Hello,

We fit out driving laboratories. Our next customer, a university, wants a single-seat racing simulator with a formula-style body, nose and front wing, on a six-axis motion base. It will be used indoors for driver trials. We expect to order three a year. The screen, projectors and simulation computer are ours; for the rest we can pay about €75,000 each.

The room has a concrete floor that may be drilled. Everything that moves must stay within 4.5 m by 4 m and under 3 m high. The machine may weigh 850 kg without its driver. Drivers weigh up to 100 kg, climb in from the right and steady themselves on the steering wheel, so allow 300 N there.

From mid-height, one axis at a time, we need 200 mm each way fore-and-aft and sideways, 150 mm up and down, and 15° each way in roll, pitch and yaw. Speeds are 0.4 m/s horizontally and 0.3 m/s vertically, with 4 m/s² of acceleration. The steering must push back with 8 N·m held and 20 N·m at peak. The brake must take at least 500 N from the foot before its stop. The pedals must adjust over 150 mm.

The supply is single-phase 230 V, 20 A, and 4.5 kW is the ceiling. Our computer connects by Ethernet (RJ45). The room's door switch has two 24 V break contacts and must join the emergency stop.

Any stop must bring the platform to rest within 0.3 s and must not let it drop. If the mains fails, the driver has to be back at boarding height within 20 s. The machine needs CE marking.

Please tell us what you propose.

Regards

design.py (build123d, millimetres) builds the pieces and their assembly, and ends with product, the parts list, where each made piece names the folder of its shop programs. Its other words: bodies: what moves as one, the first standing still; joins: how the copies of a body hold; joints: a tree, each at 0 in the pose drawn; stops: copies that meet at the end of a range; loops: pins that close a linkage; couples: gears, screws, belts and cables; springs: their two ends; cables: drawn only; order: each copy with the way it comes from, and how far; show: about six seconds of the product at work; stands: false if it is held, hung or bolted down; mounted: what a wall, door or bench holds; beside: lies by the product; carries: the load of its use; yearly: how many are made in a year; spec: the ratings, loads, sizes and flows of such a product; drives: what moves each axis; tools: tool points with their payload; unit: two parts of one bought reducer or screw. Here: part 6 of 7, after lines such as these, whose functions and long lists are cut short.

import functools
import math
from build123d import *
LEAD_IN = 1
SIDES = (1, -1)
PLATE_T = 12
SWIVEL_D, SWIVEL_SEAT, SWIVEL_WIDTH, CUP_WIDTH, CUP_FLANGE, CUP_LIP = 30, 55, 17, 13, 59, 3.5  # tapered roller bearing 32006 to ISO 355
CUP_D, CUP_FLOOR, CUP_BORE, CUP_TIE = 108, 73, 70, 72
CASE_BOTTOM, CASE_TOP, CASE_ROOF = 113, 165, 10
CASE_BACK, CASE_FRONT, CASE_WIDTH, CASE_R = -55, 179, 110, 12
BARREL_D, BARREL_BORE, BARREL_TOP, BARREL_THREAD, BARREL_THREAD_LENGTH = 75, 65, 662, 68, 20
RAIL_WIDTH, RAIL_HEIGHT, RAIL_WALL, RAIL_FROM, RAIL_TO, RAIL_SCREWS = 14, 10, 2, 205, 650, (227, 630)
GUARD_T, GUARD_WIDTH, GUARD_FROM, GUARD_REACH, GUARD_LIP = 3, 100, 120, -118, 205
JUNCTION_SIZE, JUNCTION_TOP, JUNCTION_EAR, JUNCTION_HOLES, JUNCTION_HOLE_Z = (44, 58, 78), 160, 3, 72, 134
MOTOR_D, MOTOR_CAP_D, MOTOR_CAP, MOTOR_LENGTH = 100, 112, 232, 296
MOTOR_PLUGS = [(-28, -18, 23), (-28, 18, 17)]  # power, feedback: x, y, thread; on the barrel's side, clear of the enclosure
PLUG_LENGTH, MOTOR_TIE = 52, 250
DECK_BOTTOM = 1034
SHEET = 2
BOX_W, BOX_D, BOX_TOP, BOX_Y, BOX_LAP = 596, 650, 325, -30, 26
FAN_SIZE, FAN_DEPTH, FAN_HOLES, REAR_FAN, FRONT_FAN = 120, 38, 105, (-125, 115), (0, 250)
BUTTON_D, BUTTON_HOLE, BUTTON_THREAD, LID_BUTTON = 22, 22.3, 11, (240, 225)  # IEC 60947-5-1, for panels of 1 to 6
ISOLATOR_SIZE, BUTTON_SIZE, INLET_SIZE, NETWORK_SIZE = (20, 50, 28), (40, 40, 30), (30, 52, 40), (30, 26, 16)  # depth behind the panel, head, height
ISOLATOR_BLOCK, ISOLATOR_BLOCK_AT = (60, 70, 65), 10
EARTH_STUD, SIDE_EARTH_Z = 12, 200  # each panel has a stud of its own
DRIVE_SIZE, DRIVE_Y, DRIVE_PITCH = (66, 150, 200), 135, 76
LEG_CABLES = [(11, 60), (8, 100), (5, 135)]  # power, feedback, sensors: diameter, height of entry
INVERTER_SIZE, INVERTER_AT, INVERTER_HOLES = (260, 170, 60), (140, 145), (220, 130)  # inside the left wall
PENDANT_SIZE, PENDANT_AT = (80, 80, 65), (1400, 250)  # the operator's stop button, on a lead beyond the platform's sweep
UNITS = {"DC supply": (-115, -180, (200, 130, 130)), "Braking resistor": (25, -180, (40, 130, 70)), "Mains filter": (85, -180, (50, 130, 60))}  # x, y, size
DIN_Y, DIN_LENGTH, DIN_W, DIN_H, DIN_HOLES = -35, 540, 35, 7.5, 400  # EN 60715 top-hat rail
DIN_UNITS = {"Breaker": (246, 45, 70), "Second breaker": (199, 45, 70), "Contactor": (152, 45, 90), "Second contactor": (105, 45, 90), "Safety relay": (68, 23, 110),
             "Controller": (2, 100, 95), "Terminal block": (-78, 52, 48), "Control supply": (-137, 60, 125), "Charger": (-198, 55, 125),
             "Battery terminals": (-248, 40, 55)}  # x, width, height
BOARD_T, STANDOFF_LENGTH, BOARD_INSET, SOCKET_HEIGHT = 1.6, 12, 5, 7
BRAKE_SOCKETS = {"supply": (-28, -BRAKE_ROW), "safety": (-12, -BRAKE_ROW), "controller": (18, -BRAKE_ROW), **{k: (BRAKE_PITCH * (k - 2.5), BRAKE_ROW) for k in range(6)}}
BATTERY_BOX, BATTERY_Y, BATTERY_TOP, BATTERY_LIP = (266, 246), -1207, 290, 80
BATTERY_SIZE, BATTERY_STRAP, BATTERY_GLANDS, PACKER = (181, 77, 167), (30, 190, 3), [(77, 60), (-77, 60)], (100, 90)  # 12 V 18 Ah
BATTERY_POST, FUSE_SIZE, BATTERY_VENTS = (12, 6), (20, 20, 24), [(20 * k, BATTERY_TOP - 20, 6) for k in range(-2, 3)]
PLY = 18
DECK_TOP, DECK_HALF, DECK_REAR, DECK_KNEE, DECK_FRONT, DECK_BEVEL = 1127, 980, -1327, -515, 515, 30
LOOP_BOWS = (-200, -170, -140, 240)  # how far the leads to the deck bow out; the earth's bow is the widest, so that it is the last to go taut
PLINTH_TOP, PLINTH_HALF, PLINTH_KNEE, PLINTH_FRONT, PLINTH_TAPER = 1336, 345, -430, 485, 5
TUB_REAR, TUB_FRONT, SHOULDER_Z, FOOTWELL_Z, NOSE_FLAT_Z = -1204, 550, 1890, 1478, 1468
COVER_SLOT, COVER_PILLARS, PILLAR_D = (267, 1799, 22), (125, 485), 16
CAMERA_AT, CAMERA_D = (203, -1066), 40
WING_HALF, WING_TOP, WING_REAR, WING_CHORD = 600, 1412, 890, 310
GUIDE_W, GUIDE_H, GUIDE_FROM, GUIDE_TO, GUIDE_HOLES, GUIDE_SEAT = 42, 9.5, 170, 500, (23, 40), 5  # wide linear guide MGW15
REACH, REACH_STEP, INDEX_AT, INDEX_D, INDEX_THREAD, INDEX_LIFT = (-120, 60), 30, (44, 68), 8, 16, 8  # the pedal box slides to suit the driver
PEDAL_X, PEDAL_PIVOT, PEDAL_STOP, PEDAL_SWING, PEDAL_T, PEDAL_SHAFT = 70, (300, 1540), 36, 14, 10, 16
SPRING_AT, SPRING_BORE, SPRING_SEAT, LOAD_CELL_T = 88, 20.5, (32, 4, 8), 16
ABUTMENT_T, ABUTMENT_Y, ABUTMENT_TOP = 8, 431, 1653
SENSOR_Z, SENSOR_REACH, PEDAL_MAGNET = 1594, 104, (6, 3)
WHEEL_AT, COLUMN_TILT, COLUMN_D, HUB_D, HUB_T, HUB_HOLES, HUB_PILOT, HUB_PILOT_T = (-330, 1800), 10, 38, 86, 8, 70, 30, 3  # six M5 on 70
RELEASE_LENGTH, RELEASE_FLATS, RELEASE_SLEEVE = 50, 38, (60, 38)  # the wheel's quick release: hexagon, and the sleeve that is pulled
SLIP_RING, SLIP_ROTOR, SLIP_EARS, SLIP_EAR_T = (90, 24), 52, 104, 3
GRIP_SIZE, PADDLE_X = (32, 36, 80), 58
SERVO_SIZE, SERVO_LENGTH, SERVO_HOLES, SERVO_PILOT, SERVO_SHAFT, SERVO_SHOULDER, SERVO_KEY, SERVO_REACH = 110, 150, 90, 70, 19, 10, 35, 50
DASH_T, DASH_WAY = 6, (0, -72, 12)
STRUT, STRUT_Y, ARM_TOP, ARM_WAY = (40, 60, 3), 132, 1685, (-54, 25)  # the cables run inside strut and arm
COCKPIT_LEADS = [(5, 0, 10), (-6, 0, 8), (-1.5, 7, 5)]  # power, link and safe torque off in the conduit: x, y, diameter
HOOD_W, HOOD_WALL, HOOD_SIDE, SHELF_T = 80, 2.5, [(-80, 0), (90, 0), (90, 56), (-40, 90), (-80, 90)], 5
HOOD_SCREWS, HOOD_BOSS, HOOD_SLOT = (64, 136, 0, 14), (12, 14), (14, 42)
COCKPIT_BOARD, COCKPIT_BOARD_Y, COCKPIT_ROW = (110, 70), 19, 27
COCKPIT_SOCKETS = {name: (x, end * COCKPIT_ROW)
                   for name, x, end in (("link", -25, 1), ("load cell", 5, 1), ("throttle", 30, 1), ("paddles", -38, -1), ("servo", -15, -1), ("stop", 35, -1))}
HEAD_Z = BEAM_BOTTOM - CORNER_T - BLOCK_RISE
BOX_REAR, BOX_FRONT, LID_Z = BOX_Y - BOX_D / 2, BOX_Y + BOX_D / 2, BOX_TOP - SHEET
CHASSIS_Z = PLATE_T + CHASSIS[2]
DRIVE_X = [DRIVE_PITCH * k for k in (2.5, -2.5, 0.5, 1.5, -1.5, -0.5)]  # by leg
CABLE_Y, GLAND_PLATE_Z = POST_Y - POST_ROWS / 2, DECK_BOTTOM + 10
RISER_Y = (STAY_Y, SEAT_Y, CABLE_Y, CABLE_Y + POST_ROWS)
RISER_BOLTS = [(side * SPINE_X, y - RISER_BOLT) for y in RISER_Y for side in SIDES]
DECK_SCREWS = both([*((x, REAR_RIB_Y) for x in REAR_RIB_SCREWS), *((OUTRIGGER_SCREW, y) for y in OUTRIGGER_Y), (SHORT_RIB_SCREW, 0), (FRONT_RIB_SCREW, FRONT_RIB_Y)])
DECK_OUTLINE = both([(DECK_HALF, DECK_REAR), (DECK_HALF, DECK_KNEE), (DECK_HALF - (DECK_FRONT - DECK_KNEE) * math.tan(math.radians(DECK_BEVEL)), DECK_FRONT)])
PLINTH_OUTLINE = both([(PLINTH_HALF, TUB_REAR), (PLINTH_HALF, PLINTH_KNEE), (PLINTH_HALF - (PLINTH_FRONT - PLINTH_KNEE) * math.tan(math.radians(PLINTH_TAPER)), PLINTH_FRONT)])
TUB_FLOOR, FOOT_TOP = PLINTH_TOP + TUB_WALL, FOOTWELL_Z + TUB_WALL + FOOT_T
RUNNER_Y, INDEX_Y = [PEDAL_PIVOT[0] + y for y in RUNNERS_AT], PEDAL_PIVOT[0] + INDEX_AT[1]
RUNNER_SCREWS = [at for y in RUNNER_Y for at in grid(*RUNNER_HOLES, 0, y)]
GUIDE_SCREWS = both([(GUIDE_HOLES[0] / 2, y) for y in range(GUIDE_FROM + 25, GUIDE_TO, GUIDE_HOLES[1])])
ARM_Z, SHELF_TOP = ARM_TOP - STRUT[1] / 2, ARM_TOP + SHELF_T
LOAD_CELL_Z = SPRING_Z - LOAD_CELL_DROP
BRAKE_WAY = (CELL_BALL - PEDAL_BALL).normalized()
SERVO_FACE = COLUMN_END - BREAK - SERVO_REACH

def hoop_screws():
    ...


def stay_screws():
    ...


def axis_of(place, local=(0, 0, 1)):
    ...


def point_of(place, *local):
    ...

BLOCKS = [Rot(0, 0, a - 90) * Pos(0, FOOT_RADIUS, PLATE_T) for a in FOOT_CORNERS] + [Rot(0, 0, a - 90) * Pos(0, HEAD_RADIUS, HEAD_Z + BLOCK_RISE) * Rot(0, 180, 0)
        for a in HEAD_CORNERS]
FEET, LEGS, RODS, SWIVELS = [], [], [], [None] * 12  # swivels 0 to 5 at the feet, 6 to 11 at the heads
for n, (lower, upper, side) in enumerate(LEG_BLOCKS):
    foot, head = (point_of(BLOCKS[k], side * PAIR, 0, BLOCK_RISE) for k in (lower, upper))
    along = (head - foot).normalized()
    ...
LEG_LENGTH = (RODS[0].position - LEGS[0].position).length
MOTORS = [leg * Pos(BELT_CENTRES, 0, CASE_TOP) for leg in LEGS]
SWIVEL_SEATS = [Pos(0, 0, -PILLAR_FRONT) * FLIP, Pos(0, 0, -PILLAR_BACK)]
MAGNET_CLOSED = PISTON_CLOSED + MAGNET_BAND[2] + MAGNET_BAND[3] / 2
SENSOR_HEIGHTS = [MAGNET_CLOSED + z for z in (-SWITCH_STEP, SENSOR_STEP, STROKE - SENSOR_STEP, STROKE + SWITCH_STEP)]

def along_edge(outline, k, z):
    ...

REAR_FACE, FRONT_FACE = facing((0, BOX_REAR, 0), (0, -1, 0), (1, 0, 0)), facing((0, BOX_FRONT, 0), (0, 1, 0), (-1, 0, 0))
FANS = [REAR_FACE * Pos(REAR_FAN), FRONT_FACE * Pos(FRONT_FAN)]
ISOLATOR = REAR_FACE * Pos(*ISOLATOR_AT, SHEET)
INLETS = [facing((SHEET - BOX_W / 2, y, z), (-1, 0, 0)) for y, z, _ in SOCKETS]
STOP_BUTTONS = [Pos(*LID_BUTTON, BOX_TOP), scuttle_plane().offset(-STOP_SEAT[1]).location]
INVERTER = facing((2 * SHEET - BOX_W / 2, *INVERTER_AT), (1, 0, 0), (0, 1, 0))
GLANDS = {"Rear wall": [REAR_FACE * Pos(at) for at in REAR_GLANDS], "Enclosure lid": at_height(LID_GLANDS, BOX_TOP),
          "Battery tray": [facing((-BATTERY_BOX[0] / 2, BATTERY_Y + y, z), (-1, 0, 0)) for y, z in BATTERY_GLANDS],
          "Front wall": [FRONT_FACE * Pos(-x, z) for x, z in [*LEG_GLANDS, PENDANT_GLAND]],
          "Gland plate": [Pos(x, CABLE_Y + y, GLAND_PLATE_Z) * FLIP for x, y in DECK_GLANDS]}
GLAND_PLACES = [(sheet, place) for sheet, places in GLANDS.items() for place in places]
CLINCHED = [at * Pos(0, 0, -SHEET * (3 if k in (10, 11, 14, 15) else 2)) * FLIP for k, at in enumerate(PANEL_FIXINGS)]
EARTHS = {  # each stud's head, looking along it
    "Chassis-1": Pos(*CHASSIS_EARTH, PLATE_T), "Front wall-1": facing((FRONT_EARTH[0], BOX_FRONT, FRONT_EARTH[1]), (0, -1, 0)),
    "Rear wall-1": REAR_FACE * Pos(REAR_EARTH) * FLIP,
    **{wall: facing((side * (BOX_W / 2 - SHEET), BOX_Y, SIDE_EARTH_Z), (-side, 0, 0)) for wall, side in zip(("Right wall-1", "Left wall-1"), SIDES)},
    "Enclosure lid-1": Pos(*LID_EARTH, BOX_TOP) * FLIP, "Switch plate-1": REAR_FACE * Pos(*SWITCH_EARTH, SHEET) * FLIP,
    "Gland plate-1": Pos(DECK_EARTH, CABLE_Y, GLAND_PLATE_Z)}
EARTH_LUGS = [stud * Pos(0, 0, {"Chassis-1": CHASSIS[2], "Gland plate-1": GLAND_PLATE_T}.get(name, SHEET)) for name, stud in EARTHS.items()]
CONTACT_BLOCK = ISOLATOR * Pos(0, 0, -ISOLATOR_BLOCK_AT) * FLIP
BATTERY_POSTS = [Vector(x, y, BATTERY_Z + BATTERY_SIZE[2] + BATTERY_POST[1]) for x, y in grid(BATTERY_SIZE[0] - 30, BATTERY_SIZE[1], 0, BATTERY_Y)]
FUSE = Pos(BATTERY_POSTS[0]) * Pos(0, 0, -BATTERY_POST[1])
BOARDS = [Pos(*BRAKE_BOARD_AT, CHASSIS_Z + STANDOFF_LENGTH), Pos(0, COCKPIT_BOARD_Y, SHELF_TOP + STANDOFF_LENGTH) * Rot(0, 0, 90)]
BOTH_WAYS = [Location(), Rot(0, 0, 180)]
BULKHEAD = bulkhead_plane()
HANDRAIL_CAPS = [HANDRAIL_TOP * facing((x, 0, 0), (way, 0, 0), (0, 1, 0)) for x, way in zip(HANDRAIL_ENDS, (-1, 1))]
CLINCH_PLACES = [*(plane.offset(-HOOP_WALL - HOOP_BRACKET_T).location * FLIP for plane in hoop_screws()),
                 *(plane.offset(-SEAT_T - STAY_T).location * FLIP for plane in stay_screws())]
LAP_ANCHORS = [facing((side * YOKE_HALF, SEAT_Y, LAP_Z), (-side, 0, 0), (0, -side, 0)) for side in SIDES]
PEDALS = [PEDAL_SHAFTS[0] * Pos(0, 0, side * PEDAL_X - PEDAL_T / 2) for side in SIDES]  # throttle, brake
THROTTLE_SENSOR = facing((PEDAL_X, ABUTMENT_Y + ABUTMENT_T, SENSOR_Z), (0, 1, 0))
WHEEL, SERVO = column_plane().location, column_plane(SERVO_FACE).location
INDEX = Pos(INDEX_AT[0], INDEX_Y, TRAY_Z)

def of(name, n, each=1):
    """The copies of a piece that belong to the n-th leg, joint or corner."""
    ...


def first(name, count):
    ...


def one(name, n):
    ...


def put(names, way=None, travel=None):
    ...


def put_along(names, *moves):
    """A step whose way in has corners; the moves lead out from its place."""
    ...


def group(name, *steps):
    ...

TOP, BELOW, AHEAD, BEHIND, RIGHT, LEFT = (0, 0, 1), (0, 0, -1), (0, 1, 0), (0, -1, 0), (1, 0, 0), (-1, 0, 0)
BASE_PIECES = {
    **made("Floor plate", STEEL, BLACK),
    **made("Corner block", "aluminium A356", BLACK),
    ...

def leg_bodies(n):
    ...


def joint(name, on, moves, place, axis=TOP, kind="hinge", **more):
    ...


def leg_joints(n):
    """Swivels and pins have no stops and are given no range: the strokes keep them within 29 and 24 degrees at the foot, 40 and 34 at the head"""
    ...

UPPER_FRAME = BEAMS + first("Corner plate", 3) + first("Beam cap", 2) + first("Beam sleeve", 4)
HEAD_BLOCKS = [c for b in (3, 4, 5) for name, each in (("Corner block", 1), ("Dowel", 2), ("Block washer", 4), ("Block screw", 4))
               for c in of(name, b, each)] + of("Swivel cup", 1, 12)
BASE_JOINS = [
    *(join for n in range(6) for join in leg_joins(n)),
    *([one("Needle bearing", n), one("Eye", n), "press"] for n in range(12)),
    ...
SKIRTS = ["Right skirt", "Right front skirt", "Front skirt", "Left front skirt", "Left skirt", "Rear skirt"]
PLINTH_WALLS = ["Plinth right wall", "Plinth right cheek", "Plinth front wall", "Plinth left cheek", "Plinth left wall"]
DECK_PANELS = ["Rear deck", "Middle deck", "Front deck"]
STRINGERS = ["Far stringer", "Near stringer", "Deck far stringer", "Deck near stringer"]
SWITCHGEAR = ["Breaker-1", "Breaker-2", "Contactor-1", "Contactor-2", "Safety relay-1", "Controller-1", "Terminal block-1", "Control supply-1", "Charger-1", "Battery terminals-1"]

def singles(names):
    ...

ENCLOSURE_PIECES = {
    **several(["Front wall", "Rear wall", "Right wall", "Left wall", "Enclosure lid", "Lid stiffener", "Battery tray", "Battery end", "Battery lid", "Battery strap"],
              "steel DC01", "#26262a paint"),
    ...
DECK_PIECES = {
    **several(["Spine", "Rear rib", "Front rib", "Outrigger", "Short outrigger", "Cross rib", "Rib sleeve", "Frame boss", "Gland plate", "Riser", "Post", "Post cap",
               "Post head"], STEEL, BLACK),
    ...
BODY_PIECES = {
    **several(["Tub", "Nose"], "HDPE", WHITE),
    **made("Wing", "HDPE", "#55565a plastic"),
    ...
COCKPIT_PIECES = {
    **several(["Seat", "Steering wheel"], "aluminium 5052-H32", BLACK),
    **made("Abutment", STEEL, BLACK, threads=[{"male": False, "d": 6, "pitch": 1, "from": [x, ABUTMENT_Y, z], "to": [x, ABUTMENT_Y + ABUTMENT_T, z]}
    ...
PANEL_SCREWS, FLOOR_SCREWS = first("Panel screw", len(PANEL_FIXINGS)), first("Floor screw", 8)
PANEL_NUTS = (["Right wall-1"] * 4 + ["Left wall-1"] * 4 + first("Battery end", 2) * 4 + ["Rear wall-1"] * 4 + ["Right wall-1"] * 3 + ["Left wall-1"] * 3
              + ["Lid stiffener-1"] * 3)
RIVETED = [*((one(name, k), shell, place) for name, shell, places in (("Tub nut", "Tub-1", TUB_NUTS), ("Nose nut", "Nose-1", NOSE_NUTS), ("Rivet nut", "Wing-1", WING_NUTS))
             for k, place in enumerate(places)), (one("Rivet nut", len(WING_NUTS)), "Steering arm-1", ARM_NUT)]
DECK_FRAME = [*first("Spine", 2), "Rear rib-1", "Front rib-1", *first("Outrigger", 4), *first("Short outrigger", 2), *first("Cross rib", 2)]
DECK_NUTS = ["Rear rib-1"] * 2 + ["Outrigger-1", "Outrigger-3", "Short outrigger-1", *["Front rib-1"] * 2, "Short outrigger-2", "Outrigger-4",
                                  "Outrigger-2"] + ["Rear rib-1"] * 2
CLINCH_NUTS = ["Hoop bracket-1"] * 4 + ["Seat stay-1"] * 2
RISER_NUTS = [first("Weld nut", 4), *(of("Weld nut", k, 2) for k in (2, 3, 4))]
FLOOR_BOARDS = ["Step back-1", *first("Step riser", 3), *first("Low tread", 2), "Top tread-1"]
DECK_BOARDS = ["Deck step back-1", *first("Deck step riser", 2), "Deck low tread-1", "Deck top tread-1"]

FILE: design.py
PLATFORM_JOINS = [
    *([unit, "DIN rail-1", "clamp"] for unit in SWITCHGEAR), ["Contact block-1", "Isolator-1", "clamp"], ["Battery fuse-1", "Battery-1", "clamp"],
    *([one(name, k), sheet, "press"] for name, sheets in (("Panel nut", PANEL_NUTS), ("Earth stud", EARTHS), ("Clinch nut", CLINCH_NUTS)) for k, sheet in enumerate(sheets)),
    *([one("Deck nut", k), rib, "crimp"] for k, rib in enumerate(DECK_NUTS)),
    *([boss, rib, "weld"] for boss, rib in zip(first("Frame boss", 4), ("Spine-1", "Front rib-1", "Front rib-1", "Spine-2"))),
    *([spine, rib, "weld"] for spine in first("Spine", 2) for rib in ["Rear rib-1", "Front rib-1", *first("Cross rib", 2), "Gland plate-1"]),
    *([rib, one("Spine", k % 2), "weld"] for k, rib in enumerate(first("Outrigger", 4) + first("Short outrigger", 2))),
    *([sleeve, one("Spine", k % 2), "weld"] for k, sleeve in enumerate(first("Rib sleeve", len(RISER_BOLTS)))),
    *([nut, one("Riser", k), "weld"] for k, nuts in enumerate(RISER_NUTS) for nut in nuts),
    *([cap, "Post-1", "weld"] for cap in ("Post cap-1", "Post head-1")),
    ["Abutment-1", "Pedal tray-1", "weld"], ["Steering strut-1", "Strut foot-1", "weld"], ["Stop pin-1", "Strut foot-1", "press"],
    *(["Steering arm-1", piece, "weld"] for piece in ("Steering strut-1", "Dash plate-1", "Board shelf-1")),
    *([f"{SKIRTS[k]}-1", f"{DECK_PANELS[p]}-1", "glue"] for k, p in ((0, 0), (0, 1), (1, 2), (2, 2), (3, 2), (4, 1), (4, 0), (5, 0))),
    *([wall, "Plinth top-1", "glue"] for wall in singles(PLINTH_WALLS)),
    *([board, side, "glue"] for boards, sides in ((FLOOR_BOARDS, STRINGERS[:2]), (DECK_BOARDS, STRINGERS[2:])) for board in boards for side in singles(sides)),
    *([side, deck, "glue"] for side in singles(STRINGERS[2:]) for deck in ("Middle deck-1", "Front deck-1")),
    *([piece, "Handrail-1", "weld"] for piece in first("Handrail post", 2) + first("Handrail cap", 2)),
    *([nut, shell, "crimp"] for nut, shell, _ in RIVETED),
    *([packer, "Battery tray-1", "glue"] for packer in first("Battery packer", 2)),
    ["Conduit-1", "Post head-1", "glue"], ["Headrest-1", "Roll hoop-1", "glue"], ["Cushion-1", "Seat-1", "glue"],
    *([pad, "Seat yoke-1", "glue"] for pad in first("Hip pad", 2)),
    *([grip, "Steering wheel-1", "glue"] for grip in first("Grip", 2)),
    *([one("Pedal bush", k), one("Pedal", k), "press"] for k in range(2)), ["Throttle magnet-1", "Pedal-1", "glue"],
    ["Grommet-1", "Board shelf-1", "glue"], ["Dash grommet-1", "Dash plate-1", "glue"], ["Slip ring rotor-1", "Steering column-1", "clamp"],
]


def panel_steps(part, nut, place, travel):
    return [put(part, axis_of(place), travel), put(nut, -axis_of(place), travel)]


def sheet_steps(sheet):
    """A sheet with its nuts and its earth stud."""
    nuts = [put(one(name, k), axis_of(places[k]), 6) for name, sheets, places in (("Panel nut", PANEL_NUTS, CLINCHED), ("Clinch nut", CLINCH_NUTS, CLINCH_PLACES))
            for k, owner in enumerate(sheets) if owner == sheet]
    earth = [put(one(name, k), axis_of(stud) * way, EARTH_STUD + 2) for k, (owner, stud) in enumerate(EARTHS.items()) if owner == sheet
             for name, way in (("Earth stud", -1), ("Earth lug", 1), ("Earth nut", 1))]
    return [put(sheet), *nuts, *earth]


def gland_steps(sheet):
    glands, nuts = ([one(name, k) for k, (owner, _) in enumerate(GLAND_PLACES) if owner == sheet] for name in ("Gland", "Gland nut"))
    return panel_steps(glands, nuts, GLANDS[sheet][0], 12)


def fan_steps(k):
    out = axis_of(FANS[k])
    return [put(one("Fan", k), -out, 5), put(one("Fan guard", k), out, 5), put(of("Fan screw", k, 4), out, 20)]


def board_steps(k, board):
    return [put(of("Board spacer", k, 4), TOP, 10), put(board, TOP, 10), put(of("Board screw", k, 4), TOP, 10)]


def edge_steps(names, outline):
    return [put(f"{name}-1", axis_of(along_edge(outline, k, 0), BEHIND), 25) for k, name in enumerate(names)]


def rivet_steps(shell):
    return [put(nut, axis_of(place), 30) for nut, owner, place in RIVETED if owner == shell]


ENCLOSURE_ORDER = [
    group("chassis", *sheet_steps("Chassis-1"), put([*first("Drive", 6), *singles(UNITS), "DIN rail-1"], TOP, 10), put(first("Unit screw", 20), TOP, 220),
          *(put(unit, TOP, 15) for unit in SWITCHGEAR), *board_steps(0, "Brake board-1")),
    *(group(name.lower(), *sheet_steps(f"{name}-1")) for name in ("Switch plate", "Right wall", "Lid stiffener")),
    *(group(f"battery end {k + 1}", *sheet_steps(one("Battery end", k))) for k in range(2)),
    group("rear wall", *sheet_steps("Rear wall-1"), *fan_steps(0), put("@switch plate", BEHIND, 15), put(PANEL_SCREWS[16:20], BEHIND, 12),
          *panel_steps("Isolator-1", "Switch nut-1", ISOLATOR, 30), put("Contact block-1", AHEAD, 15), *gland_steps("Rear wall")),
    group("front wall", *sheet_steps("Front wall-1"), *fan_steps(1), *gland_steps("Front wall"),
          *panel_steps(first("Power gland", 6), first("Power gland nut", 6), FRONT_FACE, 12)),
    group("left wall", *sheet_steps("Left wall-1"), *panel_steps("Mains inlet-1", "Inlet nut-1", INLETS[0], 55),
          *panel_steps("Network socket-1", "Socket nut-1", INLETS[1], 55), *panel_steps("Interlock socket-1", "Socket nut-2", INLETS[2], 55)),
    group("lid", *sheet_steps("Enclosure lid-1"), *panel_steps("Stop button-1", "Switch nut-2", STOP_BUTTONS[0], 50), *gland_steps("Enclosure lid"),
          put("@lid stiffener", BELOW, 10), put(PANEL_SCREWS[26:], TOP, 12)),
    group("battery tray", put("Battery tray-1"), *gland_steps("Battery tray"), put(first("Battery packer", 2), TOP, 250)),
    put("@chassis", TOP, 200), put("@right wall", RIGHT, 40), put("@left wall", LEFT, 40), put(FLOOR_SCREWS, TOP, 20), put("@rear wall", BEHIND, 70),
    put("Inverter-1", AHEAD, 300), put(first("Inverter screw", 4), LEFT, 12), put("@front wall", AHEAD, 50),
    put(PANEL_SCREWS[:4], RIGHT, 12), put(PANEL_SCREWS[4:8], LEFT, 12), put("@lid", TOP, 50), put(PANEL_SCREWS[20:26], TOP, 12),
    put("@battery tray", TOP, 20), *(put(cell, TOP, 290) for cell in first("Battery", 2)), put("Battery strap-1", TOP, 290), put(first("Strap screw", 2), TOP, 290),
    put("Battery fuse-1", TOP, 110),
    *(put(f"@battery end {k + 1}", TOP, 290) for k in range(2)),
    put("Battery lid-1", TOP, 90), put(PANEL_SCREWS[8:12], RIGHT, 12), put(PANEL_SCREWS[12:16], LEFT, 12),
]
DECK_ORDER = [
    group("deck frame", put(DECK_FRAME[:2]), put([*DECK_FRAME[2:], "Gland plate-1"], TOP, 80), put(first("Rib sleeve", len(RISER_BOLTS)), TOP, 80),
          put(first("Frame boss", 4), BELOW, 35), put(first("Deck nut", len(DECK_NUTS)), TOP, 15), *sheet_steps("Gland plate-1")[1:], *gland_steps("Gland plate")),
    *(group(f"riser {k + 1}", put(one("Riser", k)), put(nuts, BELOW, 10)) for k, nuts in enumerate(RISER_NUTS)),
    group("plinth", put("Plinth top-1"), *edge_steps(PLINTH_WALLS, PLINTH_OUTLINE)),
    group("post", put("Post cap-1"), put("Post-1", TOP, 10), put("Post head-1", TOP, 10)),
    group("deck steps", put("Deck far stringer-1"), *(put(board, LEFT, 20) for board in DECK_BOARDS), put("Deck near stringer-1", LEFT, 20)),
    put("@deck frame", TOP, 30), put(first("Frame washer", 4), BELOW, 10), put(first("Frame bolt", 4), BELOW, 105),
    put(singles(DECK_PANELS), TOP, 25), put(first("Deck screw", len(DECK_SCREWS)), TOP, 30), *edge_steps(SKIRTS, DECK_OUTLINE),
    *(put(f"@riser {k + 1}", TOP, 20) for k in range(len(RISER_Y))), put(first("Riser bolt", len(RISER_BOLTS)), TOP, 120),
    *(put(first(name, len(RISER_BOLTS)), BELOW, 130) for name in ("Riser washer", "Riser nut")),
    put("@plinth", TOP, 220), put(first("Plinth sleeve", 10), TOP, 25), put("@post", TOP, 20), put(first("Post bolt", 4), TOP, 190), put("Conduit-1", TOP, 180),
    put("@deck steps", TOP, 20),
]
COLUMN_WAY, WHEEL_RIGHT = axis_of(WHEEL), axis_of(WHEEL, RIGHT)
SEAT_WAY = [(0, 0, 7), (0, 40, 35), (0, 0, 520)]
COCKPIT_ORDER = [
    group("hoop bracket", *sheet_steps("Hoop bracket-1")),
    group("seat stay", *sheet_steps("Seat stay-1"), put(first("Shoulder plate", 2), TOP, 10), put(first("Harness bolt", 2), TOP, 30), put(first("Harness nut", 2), BELOW, 25)),
    group("seat yoke", put("Seat yoke-1"), *(put(copy, axis_of(at) * way, 30) for k, at in enumerate(LAP_ANCHORS)
                                             for copy, way in ((one("Lap plate", k), 1), (one("Lap bolt", k), 1), (one("Harness nut", k + 2), -1), (one("Hip pad", k), 1)))),
    group("wing", put("Wing-1"), *rivet_steps("Wing-1"), put(first("Spreader", 2), AHEAD, WING_CHORD), put(first("Pylon sleeve", 4), TOP, 10),
          put(first("Pylon", 2), TOP, 35)),
    group("nose", put("Nose-1"), *rivet_steps("Nose-1"), put("@wing", BELOW, 10), put(first("Body washer", 4), BELOW, 80),
          put(first("Pylon screw", 4), BELOW, 90), *(step for k, (hand, way) in enumerate((("Right", RIGHT), ("Left", LEFT))) for step in (
              put(f"{hand} end plate-1", way, 10), put(of("End plate screw", k, 2), way, 20), put(f"{hand} flap-1", TOP, 30), put(of("Flap screw", k, 2), way, 25)))),
    group("tub", put("Tub-1"), *rivet_steps("Tub-1"), put(first("Nose sleeve", 4), AHEAD, 15), put("@nose", AHEAD, 20),
          *(put_along(first(name, 4), (0, -1000, 0), (0, 0, 450)) for name in ("Nose washer", "Nose screw"))),
    *(group(f"pedal {k + 1}", put(one("Pedal", k)), put(one("Pedal bush", k), RIGHT, 20), put(one("Pedal pad", k), BEHIND, 5), put(of("Pad screw", k, 2), BEHIND, 15),
            *fittings)
      for k, fittings in enumerate(([put("Spring seat-1", AHEAD, 12), put("Throttle magnet-1", AHEAD, 5)], [put("Ball stud-1", AHEAD, 15)]))),
    group("pedal box", put("Pedal tray-1"), put(["Index body-1", "Index pin-1"], TOP, 35),
          put("Abutment-1", TOP, 100), put("Sensor nut-2", TOP, 100), put("Throttle sensor-1", AHEAD, 110),
          put("Sensor nut-1", AHEAD, 15), put(["Spring seat-2", "Load cell-1"], BEHIND, 12), put("Throttle spring-1", BEHIND, 12), put("@pedal 1", BEHIND, 15),
          *(put(name, -BRAKE_WAY, 15) for name in ("Rocking seat-2", "Brake spring-1", "Rocking seat-1", "@pedal 2")),
          put(["Middle spacer-1", *first("Side spacer", 2)], BEHIND, 50), put(first("Pedal shaft", 2), RIGHT, 215),
          put(first("Shaft clip", 4), BEHIND, 20)),
    group("steering", put("Strut foot-1"), put("Steering strut-1", TOP, 10), put("Steering arm-1", TOP, 70), put("Dash plate-1", COLUMN_WAY, 10), put("Board shelf-1", TOP, 10),
          *rivet_steps("Steering arm-1"), put("Guide rail-1", TOP, 10), put(first("Guide screw", len(GUIDE_SCREWS)), TOP, 20), put(first("Runner", 2), AHEAD, 200),
          put("Stop pin-1", TOP, 15), put(["Steering servo-1", "Servo shaft-1"], -COLUMN_WAY, 55), put(first("Servo screw", 4), COLUMN_WAY, 20),
          put("Dash grommet-1", COLUMN_WAY, 15), put("Column key-1", WHEEL_RIGHT, 10),
          put(["Slip ring-1", "Slip ring rotor-1"], COLUMN_WAY, 50), put(first("Slip ring screw", 2), COLUMN_WAY, 35),
          put("Steering column-1", COLUMN_WAY, 50), put("Column washer-1", COLUMN_WAY, 5), put("Column end screw-1", COLUMN_WAY, 20), put("Column screw-1", WHEEL_RIGHT, 40),
          put("Release hub-1", COLUMN_WAY, 20), put(first("Release screw", 6), COLUMN_WAY, 55), put("Grommet-1", TOP, 15), *board_steps(1, "Cockpit board-1"),
          put("Board hood-1", axis_of(WHEEL, AHEAD), 60), put(first("Hood screw", 4), BELOW, 20)),
    group("wheel", put("Steering wheel-1"), put("Grip-1", WHEEL_RIGHT, 30), put("Grip-2", -WHEEL_RIGHT, 30), put(first("Paddle", 2), -COLUMN_WAY, 10),
          put("Release collar-1", -COLUMN_WAY, 45), put(first("Wheel screw", 10), COLUMN_WAY, 15)),
    put("@tub", TOP, 20), put("Rear plate-1", BEHIND, 20), put(first("Plinth screw", 4), axis_of(BULKHEAD), 55),
    put_along(first("Bulkhead screw", 4), axis_of(BULKHEAD) * -500, (0, 0, 600)),
    put(first("Tub sleeve", 10), TOP, 20), put_along(["@steering"], (0, -60, 1), (0, -40, 8), (0, -350, 0), (0, 0, 290), (0, -345, 0), (0, 0, 250)),
    put(first("Foot screw", 4), TOP, 300), put("@pedal box", TOP, 300), put(first("Runner screw", len(RUNNER_SCREWS)), TOP, 250), put("Keel-1", BELOW, 10),
    *(put_along(names, (0, 0, -90), (400, 0, 0)) for names in (of("Body washer", 2, 2), first("Keel screw", 2))),
    put("Stop button-2", axis_of(STOP_BUTTONS[1]), 50),
    *(put_along([part], axis_of(STOP_BUTTONS[1]) * -40, (0, -150, 0), (0, 0, 150)) for part in ("Button gasket-1", "Switch nut-3")),
    put("@seat stay", TOP, 560), put(first("Seat bolt", 4), TOP, 600), put("@seat yoke", TOP, 560), put(first("Yoke bolt", 2), TOP, 600),
    put_along(["Seat-1"], *SEAT_WAY), put_along(first("Seat screw", 2), stay_screws()[0].z_dir * 100, (0, 0, 200)), put(first("Pan screw", 4), TOP, 600),
    put_along(["Cushion-1"], *SEAT_WAY), {"put": ["Harness-1"], "in_place": "threaded"}, put("@wheel", COLUMN_WAY, 60),
    put(["Long pillar-1", "Cover pillar-1"], TOP, 25), put("Damper cover-1", TOP, 150), put(first("Cover screw", 2), TOP, 15),
    put("@hoop bracket", TOP, 10), put(first("Shoulder screw", 2), TOP, 30), put("Roll hoop-1", TOP, 140),
    *(put(of(name, k, 2), hoop_screws()[2 * k].z_dir, 25) for k in range(2) for name in ("Hoop washer", "Hoop screw")), put("Headrest-1", TOP, 20),
    put(first("Shoulder fin", 2), TOP, 10), put(first("Fin screw", 4), TOP, 50), put("Camera-1", TOP, 25),
]
STEP_ORDER = [group("handrail", put(first("Handrail post", 2)), put("Handrail-1", TOP, 20),
                    *(put(one("Handrail cap", k), axis_of(cap), 10) for k, cap in enumerate(HANDRAIL_CAPS))),
              group("steps", put("Far stringer-1"), put("@handrail", AHEAD, 20), put(first("Handrail screw", 4), AHEAD, 70),
                    *(put(first(name, 4), BEHIND, 30) for name in ("Handrail washer", "Handrail nut")),
                    *(put(board, BEHIND, 20) for board in FLOOR_BOARDS), put("Near stringer-1", BEHIND, 20)), put("@steps", RIGHT, 200),
              put("Stop pendant-1", TOP, 20)]


def placed(steps):
    """Every copy that the steps put in."""
    return [c for step in steps for c in (placed(step["steps"]) if "group" in step else step["put"]) if not c.startswith("@")]


COCKPIT_BODIES = {
    "wheel": [*singles(["Servo shaft", "Steering column", "Column key", "Column screw", "Column washer", "Column end screw", "Slip ring rotor", "Release hub", "Release collar",
                        "Steering wheel"]), *first("Release screw", 6), *first("Wheel screw", 10), *first("Grip", 2), *first("Paddle", 2)],
    "pedal box": [*singles(["Pedal tray", "Abutment", "Middle spacer", "Load cell", "Throttle sensor", "Throttle spring", "Brake spring", "Index body"]), "Spring seat-2",
                  *(c for name in ("Runner", "Pedal shaft", "Side spacer", "Sensor nut") for c in first(name, 2)), *first("Shaft clip", 4),
                  *first("Runner screw", len(RUNNER_SCREWS)), "Rocking seat-2"],  # each rocking seat is listed with its ball
    "index pin": ["Index pin-1"],
    **{name: [one("Pedal", k), one("Pedal bush", k), one("Pedal pad", k), *of("Pad screw", k, 2), *singles(fittings)]
       for k, (name, fittings) in enumerate((("throttle", ["Spring seat", "Throttle magnet"]), ("brake", ["Ball stud", "Rocking seat"])))},
}
PLATFORM = UPPER_FRAME + HEAD_BLOCKS + [c for c in placed(DECK_ORDER + COCKPIT_ORDER) if not any(c in body for body in COCKPIT_BODIES.values())]


# ---------------------------------------------------------------- cables

def run(body, place, *stops):
    """Points of a cable with their directions, given in a place's own axes."""
    return [[body, list(point_of(place, *at)), list(axis_of(place, Vector(way).normalized()))] for at, way in stops]


def cable(d, *runs, finish="black rubber"):
    return {"d": d, "finish": finish, "through": [stop for part in runs for stop in part]}


def leg_cables(n):
    """Power and feedback loop over the motor's upper side, away from the enclosure, and run down it, with the sensor cable, to the floor plate and on to the drive."""
    barrel, lean = f"barrel {n + 1}", -math.copysign(1, axis_of(LEGS[n], AHEAD).Z)
    outward, hand = axis_of(BLOCKS[n // 2], AHEAD), math.copysign(1, DRIVE_X[n])
    cables = []
    for k, (d, z) in enumerate(LEG_CABLES):
        if k < 2:
            plug, loop = Vector(*MOTOR_PLUGS[k][:2], MOTOR_LENGTH + PLUG_LENGTH), 55 - 15 * k
            round_motor = lambda angle, radius, height=0: Vector(radius, 0, height).rotate(Axis.Z, -lean * angle)
            rise, aside, lie = plug + Vector(0, 0, 15), round_motor(120, loop), MOTOR_CAP_D / 2 + d / 2 + 2
            start = run(barrel, MOTORS[n], (plug, TOP), (rise, TOP), (rise + aside + Vector(0, 0, loop), aside), (rise + aside * 2, BELOW),
                        (round_motor(115 + 15 * k, lie, MOTOR_TIE - 20), BELOW), (round_motor(65 + 20 * k, lie, 115), round_motor(20 * k - 25, 1, -1.2)),
                        ((lie + 8, -lean * 20 * k, 20), BELOW), ((lie + 8, -lean * 20 * k, -40), BELOW))
        else:
            start = run(barrel, LEGS[n], ((JUNCTION_X, 0, JUNCTION_TOP - JUNCTION_SIZE[2]), BELOW), ((JUNCTION_X + 8, lean * 30, 58), (0.3, lean, 0)),
                        ((0, lean * (CUP_D + d + 4) / 2, CUP_TIE + 2), RIGHT), ((CASE_FRONT - 40, lean * 66, 95), RIGHT))
        drop = Vector(start[-1][1]) - outward * (110 + 25 * k)
        lane = BOX_FRONT + 110 + 22 * k
        floor = [((drop.X, drop.Y, PLATE_T + d / 2 + 1), -outward)]
        if n < 2:  # from the rear corner, along the enclosure
            beside_box = hand * (BOX_W / 2 + 60 + 14 * k)
            floor = [((beside_box - hand * 50, BOX_REAR - 80, PLATE_T + d / 2 + 1), (hand, 1.5, 0)), ((beside_box, BOX_REAR + 100, PLATE_T + d / 2 + 1), AHEAD),
                     ((beside_box, BOX_FRONT, PLATE_T + d / 2 + 1), AHEAD)]
        floor += [((DRIVE_X[n] + hand * 70, lane, z - 25), (-hand, 0, 0.2)), ((DRIVE_X[n], BOX_FRONT + 30, z), BEHIND), ((DRIVE_X[n], DRIVE_Y + DRIVE_SIZE[1] / 2, z), BEHIND)]
        cables.append(cable(d, start, run("base", Location(), *floor)))
    for k, z in enumerate(SENSOR_HEIGHTS):  # each sensor's lead, down beside the rail and round the guard
        face, hand = -BARREL_D / 2 - RAIL_HEIGHT + 1, SIDES[k % 2]
        down = [((face - 3, hand * 10, z - 30), BELOW), ((face - 3, hand * (10 + k), MAGNET_CLOSED - 40), BELOW)] if k > 1 else []
        cables.append(cable(2.5, run(barrel, LEGS[n], ((face, 0, z), LEFT), ((face - 10, hand * 8, z - 12), BELOW), *down,
                                     ((JUNCTION_X, hand * (GUARD_WIDTH / 2 + 6), CASE_TOP + 10), BELOW), ((JUNCTION_X, hand * (GUARD_WIDTH / 2 + 4), 125 - 4 * k), BELOW),
                                     ((JUNCTION_X, hand * JUNCTION_SIZE[1] / 2, 105 - 4 * k), (0, -hand, 0)))))
    return cables


def terminal(name, across=0, end=1):
    """A terminal on top of a unit in the enclosure, at its front or rear end."""
    if name in DIN_UNITS:
        x, _, height = DIN_UNITS[name]
        return Vector(x + across, DIN_Y + end * 35, CHASSIS_Z + DIN_H + height - 15)
    if name == "Inverter":
        return point_of(INVERTER, across + end * (INVERTER_SIZE[0] / 2 - 40), INVERTER_SIZE[1] / 2, 40)
    x, y, (_, depth, height) = UNITS[name] if name in UNITS else (DRIVE_X[name], DRIVE_Y, DRIVE_SIZE)
    return Vector(x + across, y + end * (depth / 2 - 15), CHASSIS_Z + height)


def socket(name):
    """A socket on one of the two boards."""
    board, sockets = (BOARDS[0], BRAKE_SOCKETS) if name in BRAKE_SOCKETS else (BOARDS[1], COCKPIT_SOCKETS)
    return point_of(board, *sockets[name], BOARD_T + SOCKET_HEIGHT)


def wire(d, start, end, level, leaves=TOP, arrives=BELOW, finish="#707070 rubber"):
    """Up from one terminal, across at a level, and down on the other."""
    start, end, bend = Vector(start), Vector(end), 4 * d
    rises = [start + (Vector(leaves) * bend if leaves != TOP else Vector()), end - (Vector(arrives) * bend if arrives != BELOW else Vector())]
    a, b = (Vector(p.X, p.Y, level) for p in rises)
    way, drop = (b - a).normalized(), Vector(0, 0, bend)
    across = [(a + way * bend, way), (b - way * bend, way)] if (b - a).length > 3 * bend else [((a + b) / 2, way)]
    up = [(a - drop, TOP)] if level - start.Z > 2.5 * bend else []
    down = [(b - drop, BELOW)] if level - end.Z > 2.5 * bend else []
    return cable(d, run("base", Location(), (start, leaves), *up, *across, *down, (end, arrives)), finish=finish)


def earth_wire(k, lug):
    """From the earth terminals to a panel's lug."""
    start, end, inward = terminal("Terminal block", 4 * k - 20, -1), point_of(lug, 6, 0, 2.5), axis_of(lug)
    if inward.Z < -0.5:  # up to the lid, with slack to lift it
        return cable(3, run("base", Location(), (start, TOP), ((-130, -110, HIGH - 30), (-1, 0, 0.5)), ((-215, -60, HIGH), (-0.5, 1, 0.5)), (end, TOP)), finish=EARTH)
    return wire(3, start, end, HIGH - 25 + 4 * k, arrives=BELOW if inward.Z > 0.5 else tuple(-inward), finish=EARTH)


def battery_lead(k, *end):
    """Plus (0) or minus (1): from its post through a gland of its own, along the floor and into the enclosure."""
    post, (y, z), lane = BATTERY_POSTS[2 + k], BATTERY_GLANDS[k], -260 - 15 * k
    down = Vector(-BATTERY_SIZE[0] / 2 - 30, BATTERY_Y + y, post.Z)
    return cable(BATTERY_LEAD, run("base", Location(), (post, TOP), ((post + down) / 2 + Vector(0, 0, 30), down - post), (down, BELOW),
                                   ((-BATTERY_SIZE[0] / 2 - 6, BATTERY_Y + y, z + 30), BELOW)),
                 run("base", GLANDS["Battery tray"][k], ((0, 0, -7), TOP), ((0, 0, 35), TOP)),
                 run("base", Location(), ((lane, BATTERY_Y + y + 95, 30), AHEAD), ((lane, -800, 25), AHEAD)),
                 run("base", GLANDS["Rear wall"][k], ((0, 0, 60), BELOW), ((0, 0, -20), BELOW)), run("base", Location(), *end))


def back_of(place, depth):
    return point_of(place, 0, 0, -depth)


LOW, HIGH, EARTH, PLUS = CHASSIS_Z + 175, CHASSIS_Z + 245, "#b8c020 rubber", "red rubber"
BATTERY_LEAD = 8  # one sheathed core of 10 mm2
JUNCTION_X = CASE_BACK - GUARD_T - JUNCTION_SIZE[0] / 2
ENCLOSURE_WIRES = [
    wire(8, back_of(INLETS[0], INLET_SIZE[0]), point_of(CONTACT_BLOCK, 0, 0, ISOLATOR_BLOCK[2]), HIGH, RIGHT, BEHIND),
    wire(8, point_of(CONTACT_BLOCK, 0, -ISOLATOR_BLOCK[1] / 2, 35), terminal("Breaker", 0, -1), LOW + 35),
    wire(8, terminal("Breaker", 8), terminal("Mains filter", 0, -1), LOW),
    wire(8, terminal("Mains filter"), terminal("Inverter", 0, -1), HIGH + 15),
    wire(8, terminal("Inverter", 20, -1), terminal("Second breaker", 10), HIGH + 25),
    wire(8, terminal("Second breaker", 15, -1), terminal("Contactor", -10, -1), LOW - 35),
    wire(BATTERY_LEAD, point_of(CONTACT_BLOCK, -20, -ISOLATOR_BLOCK[1] / 2, 35), terminal("Battery terminals", 0, -1), HIGH - 20, finish=PLUS),
    *(wire(BATTERY_LEAD, terminal("Battery terminals", -13 * k), terminal("Inverter", 40 + 20 * k, -1), HIGH + 35 + 10 * k, finish=finish)
      for k, finish in enumerate((PLUS, "black rubber"))),
    wire(7, terminal("Battery terminals", 13, -1), terminal("Charger", -18), LOW),
    wire(4, terminal("Inverter", -15, -1), terminal("Controller", -15), HIGH),
    wire(4, terminal("Terminal block", 24, -1), terminal("Breaker", 18, -1), LOW + 5),
    wire(4, terminal("Breaker", 18), terminal("Second breaker", 19), LOW - 70),
    wire(4, terminal("Second breaker", -18, -1), terminal("Inverter", -25, -1), HIGH + 5),
    wire(4, terminal("Second breaker", -18), terminal("Safety relay", -2), LOW - 15),
    wire(4, terminal("Controller", -45), terminal("Charger", 18), LOW - 15),
    wire(4, terminal("Terminal block", -24), terminal("Inverter", -33, -1), HIGH - 5, finish=EARTH),
    wire(8, terminal("Contactor", 12), terminal("Second contactor", -12), LOW - 35),
    wire(8, terminal("Second contactor", 0, -1), terminal("DC supply", 50), LOW),
    wire(6, terminal("DC supply", 50, -1), terminal("Braking resistor", 0, -1), LOW),
    *(wire(7, terminal("DC supply", 12 * k - 60), terminal(n, -15, -1), HIGH) for k, n in enumerate((1, 4, 5, 2, 3, 0))),
    wire(6, terminal("Breaker", -8), terminal("Control supply", 10), LOW),
    wire(5, terminal("Control supply", 0, -1), terminal("Charger", 0, -1), LOW),
    wire(5, terminal("Charger"), terminal("Terminal block", -15), LOW),
    *(wire(4, terminal("Terminal block", 5 * k - 10), terminal(n, 0, -1), HIGH + 10) for k, n in enumerate((1, 4, 5, 2, 3, 0))),
    wire(4, terminal("Terminal block", 20, -1), terminal("Controller", -40, -1), LOW - 35),
    wire(4, terminal("Terminal block", 12, -1), terminal("Safety relay", -5, -1), LOW - 25),
    wire(4, terminal("Terminal block", 4, -1), socket("supply"), LOW + 10),
    *(wire(4, terminal("Safety relay", 5), terminal(name, 0), LOW - 25) for name in ("Contactor", "Second contactor")),
    wire(4, terminal("Safety relay", 5, -1), socket("safety"), LOW),
    wire(5, terminal("Controller", 30, -1), socket("controller"), LOW),
    *(wire(4, socket(k), terminal(n, 12, -1), HIGH + 20) for k, n in enumerate((1, 4, 5, 2, 3, 0))),
    wire(5, terminal("Controller", -30), terminal(1, -15), HIGH),
    *(wire(5, terminal(a, 10), terminal(b, -15), HIGH - 20) for a, b in zip((1, 4, 5, 2, 3), (4, 5, 2, 3, 0))),
    wire(5, back_of(INLETS[1], NETWORK_SIZE[0]), terminal("Controller", -20, -1), LOW + 20, RIGHT),
    wire(5, back_of(INLETS[2], NETWORK_SIZE[0]), terminal("Safety relay", 0, -1), LOW + 40, RIGHT),
    wire(4, terminal("Terminal block", 16, -1), terminal("Safety relay", -8, -1), LOW + 25),
    wire(4, terminal("Terminal block", 18), terminal("Controller", 0), LOW - 35),
    wire(4, terminal("Controller", 35), terminal("Safety relay", 0), LOW - 30),
    wire(4, terminal("Safety relay", 8), terminal(0, 0), HIGH + 30),
    *(wire(4, terminal(a, -3), terminal(b, 3), HIGH) for a, b in zip((0, 3, 2, 5, 4), (3, 2, 5, 4, 1))),
    wire(4, point_of(STOP_BUTTONS[0], 0, LEAD_IN - BUTTON_D / 2, -30), terminal("Safety relay", -5), HIGH + 55, BEHIND),
    *(wire(2, point_of(fan, 40 + 3 * k, 40, -SHEET - FAN_DEPTH), terminal("Terminal block", 3 * k - 22, end), level + 3 * k, tuple(-axis_of(fan)), finish=f"{colour} rubber")
      for fan, end, level in zip(FANS, (-1, 1), (LOW, HIGH + 50)) for k, colour in enumerate(("red", "black"))),
    *(earth_wire(k, lug) for k, lug in enumerate(EARTH_LUGS[:-1])),
    wire(4, back_of(INLETS[0], INLET_SIZE[0]) + Vector(0, 14, 0), terminal("Terminal block", -4, -1), LOW + 10, RIGHT, finish=EARTH),
]
BATTERY_CABLES = [
    wire(BATTERY_LEAD, point_of(FUSE, 0, 0, FUSE_SIZE[2]), BATTERY_POSTS[1], BATTERY_TOP - 50),
    battery_lead(0, ((-180, -298, 45), RIGHT), ((165, -298, 45), RIGHT), (point_of(CONTACT_BLOCK, -20, ISOLATOR_BLOCK[1] / 2 + 30, 35), TOP),
                 (point_of(CONTACT_BLOCK, -20, ISOLATOR_BLOCK[1] / 2, 35), TOP)),
    battery_lead(1, ((-245, -290, 100), TOP), ((-242, -240, 165), AHEAD), ((-250, -125, 165), AHEAD), (terminal("Battery terminals", -13, -1) + Vector(0, 0, 45), BELOW),
                 (terminal("Battery terminals", -13, -1), BELOW)),
]
PENDANT_LEAD = cable(6, run("base", Location(), (terminal("Safety relay", -8), TOP), ((100, 15, LOW), RIGHT), ((230, 25, LOW), RIGHT), ((262, 120, 130), (0, 1, -1))),
                     run("base", GLANDS["Front wall"][-1], ((0, 0, -25), TOP), ((0, 0, 40), TOP)),
                     run("base", Location(), ((255, 480, PLATE_T + 4), AHEAD), ((260, 580, PLATE_T + 4), AHEAD), ((340, 730, 4), (1, 1, 0)), ((750, 800, 4), RIGHT),
                         ((1250, 620, 4), (1, -1, 0))),
                     run("base", Pos(PENDANT_AT), ((0, PENDANT_SIZE[1], 25), BEHIND), ((0, PENDANT_SIZE[1] / 2, 25), BEHIND)))


def hanging_loop(k, source):
    """From the enclosure through a gland in its lid, and in a free loop up to its gland under the deck."""
    bow, hand = LOOP_BOWS[k], math.copysign(1, LOOP_BOWS[k])
    return (run("base", Location(), (source, TOP)) + run("base", GLANDS["Enclosure lid"][k], ((0, 0, -25), TOP), ((0, 0, 35), TOP))
            + run("base", Location(), ((bow, -70, 480), (hand, -0.4, 0.9))) + run("platform", Location(), ((bow + 20 * hand, 60, 810), (-hand, 0.5, 1)))
            + run("platform", GLANDS["Gland plate"][k], ((0, 0, 35), BELOW), ((0, 0, -15), BELOW)))

def cockpit_cable(k, source, *end):
    """Up the loop to its gland under the deck, then through plinth, post, strut and arm to the hood."""
    x, shift, d = COCKPIT_LEADS[k]
    front, rear, low = CABLE_Y + shift, ARM_WAY[0] + shift, ARM_Z - 12 + shift
    return cable(d, hanging_loop(k, source),
                 run("platform", Location(), ((x, front, PLINTH_TOP - 50), TOP), ((x, front, low - 35), TOP), ((x, front - 35, low), BEHIND),
                     ((x, rear + 35, low), BEHIND), ((x, rear, low + 35), TOP), ((x, rear, SHELF_TOP + 28), TOP)), *end)


def to_cockpit_board(name, way):
    """Down on a socket from the rear (way 1) or from the front (-1)."""
    return run("platform", Location(), (socket(name) + Vector(0, -18 * way, 18), (0, way, 0)), (socket(name), BELOW))


def pedal_lead(d, name, side, *start):
    """It stands in a bow between the driver's feet, which gives the pedal box its travel."""
    slot = SHELF_TOP + HOOD_SLOT[1] - 9
    return cable(d, *start, run("pedal box", Location(), ((6 * side, ABUTMENT_Y - 20, ABUTMENT_TOP + 30), (0, -0.2, 1))),
                 run("platform", Location(), ((12 * side, COVER_PILLARS[0] + 35, slot + 25), (0, -0.2, -1)), ((12 * side, COVER_PILLARS[0], slot), BEHIND),
                     ((3 * side, HOOD_SIDE[1][0] + 3, slot), BEHIND), ((3 * side, HOOD_SIDE[1][0] - 3, slot), BEHIND)), to_cockpit_board(name, -1))


COCKPIT_CABLES = [
    cockpit_cable(0, terminal("Second contactor", 12), run("platform", SERVO, ((COCKPIT_LEADS[0][0], 0, -SERVO_LENGTH), TOP))),
    cockpit_cable(1, terminal("Terminal block", 22), run("platform", Location(), (socket("link") + Vector(10, -24, 34), (-1, 2.3, 0)), (socket("link"), BELOW))),
    cockpit_cable(2, terminal("Safety relay", 2), run("platform", SERVO, ((-10, 0, -SERVO_LENGTH), TOP))),
    cable(5, hanging_loop(3, terminal("Terminal block", 8, -1)), run("platform", EARTH_LUGS[-1], ((-31, 0, 36), RIGHT), ((-7, 0, 12), BELOW), ((-7, 0, 2.5), BELOW)), finish=EARTH),
    cable(5, run("platform", SERVO, ((COCKPIT_ROW, -10, -SERVO_LENGTH), BELOW)), to_cockpit_board("servo", 1)),
    cable(4, run("platform", STOP_BUTTONS[1], ((0, 0, -BUTTON_SIZE[0]), BELOW)),
          run("platform", SERVO, ((-100, 30, -30), RIGHT), ((-60, 15, -70), (0, -0.6, -1)), ((-60, -30, -145), BELOW), ((-44, -32, -159), RIGHT)),
          run("platform", Location(), ((-22, -65, SHELF_TOP + 38), AHEAD), ((0, -10, SHELF_TOP + 45), (1, 1.5, 0))), to_cockpit_board("stop", 1)),
    pedal_lead(4, "throttle", -1, run("pedal box", THROTTLE_SENSOR, ((0, 0, 10), TOP)),
               run("pedal box", Location(), ((PEDAL_X - 20, ABUTMENT_Y + 36, SENSOR_Z + 5), LEFT), ((0, ABUTMENT_Y + 22, ABUTMENT_TOP - 8), (0, -0.4, 1)))),
    pedal_lead(3, "load cell", 1, run("pedal box", Location(), ((SPRING_SEAT[0] / 2 - PEDAL_X, ABUTMENT_Y - LOAD_CELL_T / 2, LOAD_CELL_Z), RIGHT))),
    *(cable(3, run("wheel", WHEEL * way, ((PADDLE_X - 10, 0, -12), LEFT), ((RELEASE_SLEEVE[0] / 2, 0, -12), LEFT))) for way in BOTH_WAYS),
    cable(2, run("wheel", WHEEL, ((-HUB_D / 2, 0, HUB_T / 2 - RELEASE_LENGTH), LEFT), ((-HUB_D / 2 - 8, 0, -HUB_T / 2 - RELEASE_LENGTH), BELOW),
                 ((-HUB_D / 2, 0, -1.5 * HUB_T - RELEASE_LENGTH), RIGHT), ((1 - SLIP_ROTOR / 2, 0, SERVO_FACE + DASH_T + SLIP_RING[1] + 2), (1, 0, -0.5)))),
    cable(4, run("platform", SERVO, ((0, -SLIP_RING[0] / 2, DASH_T + 18), BEHIND), ((0, DASH_WAY[1], DASH_T), BELOW), ((0, DASH_WAY[1], -5), BELOW),
                 ((20, -60, -SERVO_LENGTH + 5), (0, 0.15, -1))),
          run("platform", Location(), ((21, -70, SHELF_TOP + 22), (0, 1, 1))), to_cockpit_board("paddles", 1)),
]
CAMERA_WIRE = cable(4, run("platform", Location(), ((CAMERA_AT[0], CAMERA_AT[1] - CAMERA_D / 2, SHOULDER_Z + 22), BEHIND), ((180, -1165, SHOULDER_Z + 8), BEHIND)),
                    run("platform", BULKHEAD, *(((x, z, PLY + 4), BEHIND)
                                                for x, z in ((177, 1880), (141, 1740), (179, 1652), (126, 1570), (152, 1490), (143, 1360), (117, 1275), (167, 1175)))),
                    run("platform", Location(), ((195, -1270, DECK_TOP + 4), BEHIND), ((225, DECK_REAR + 5, DECK_TOP + 5), BEHIND),
                        ((234, DECK_REAR - 12, DECK_TOP - 20), BELOW), ((243, DECK_REAR - 8, DECK_BOTTOM), BELOW)),
                    run("base", Location(), ((187, -1345, 400), BELOW), ((187, -1350, 60), BELOW), ((120, -1380, 3), LEFT), ((-220, -1370, 3), LEFT),
                        ((-310, -1150, 3), AHEAD), ((-300, -800, 30), AHEAD)),
                    run("base", GLANDS["Rear wall"][2], ((0, 0, 50), BELOW), ((0, 0, -20), BELOW)),
                    run("base", Location(), ((-245, -300, 150), TOP), ((-200, -250, LOW + 15), (1, 1, 0)), ((-40, -100, LOW + 15), (1, 1, 0)),
                        (terminal("Controller", -10, -1), BELOW)), finish="#b8b8b0 rubber")


def pose(x=0, y=0, z=0, pitch=0, roll=0, yaw=0):
    """How far each leg runs out to move the platform so."""
    move = Pos(x, y, z + HEAD_Z) * Rot(pitch, roll, yaw) * Pos(0, 0, -HEAD_Z)
    return {f"leg {n + 1}.slide": round(((move * RODS[n]).position - LEGS[n].position).length - LEG_LENGTH, 1) for n in range(6)}


product = {
    "name": "Single-seater driving simulator on a six-axis motion base",
    "yearly": 3,
    "pieces": {**BASE_PIECES, **ENCLOSURE_PIECES, **DECK_PIECES, **BODY_PIECES, **COCKPIT_PIECES},
    "bodies": {"base": ["Floor plate-1"], **{k: v for n in range(6) for k, v in leg_bodies(n).items()}, "platform": PLATFORM, **COCKPIT_BODIES},
    "joins": BASE_JOINS + PLATFORM_JOINS,
    "joints": [
        *(j for n in range(6) for j in leg_joints(n)),
        joint("head swivel 1", "head swivel 1", "platform", SWIVELS[6]),
        joint("steering", "platform", "wheel", SERVO, range=[-180, 180]),
        # The pedals are set for each driver with the damper cover off: seat back to pad 860 to 1040
        joint("pedal reach", "platform", "pedal box", Pos(0, INDEX_Y, FOOT_TOP + GUIDE_H / 2), AHEAD, "slide", range=list(REACH), after={"index pin": INDEX_LIFT},
              holds_by=["Index pin-1", "Strut foot-1"]),
        joint("index pin", "pedal box", "index pin", INDEX, kind="slide", range=[0, INDEX_LIFT]),
        *(joint(name, "pedal box", name, pedal * Pos(0, 0, PEDAL_T / 2), BELOW, range=[0, PEDAL_SWING]) for name, pedal in zip(("throttle", "brake"), PEDALS)),
    ],
    "stops": [
        *({"joint": name, "at": at, "between": [one("Pedal", k), "Pedal shaft-2"]} for k, name in enumerate(("throttle", "brake")) for at in (0, PEDAL_SWING)),
        *({"joint": "pedal reach", "at": at, "between": pair} for at, pair in zip(REACH, (["Pedal tray-1", "Steering strut-1"], ["Runner-2", "Stop pin-1"]))),
        *({"joint": "index pin", "at": at, "between": ["Index pin-1", "Index body-1"]} for at in (0, INDEX_LIFT)),
    ],
    # The six head swivels are alike: the first is listed as a joint, and the others close their loops, each at its two bearings
    "loops": [{"between": [f"head swivel {n + 1}", "platform"], "at": list(point_of(SWIVELS[n + 6] * seat, 0, 0, SWIVEL_WIDTH / 2)), "axis": list(axis_of(SWIVELS[n + 6]))}
              for n in range(1, 6) for seat in SWIVEL_SEATS],
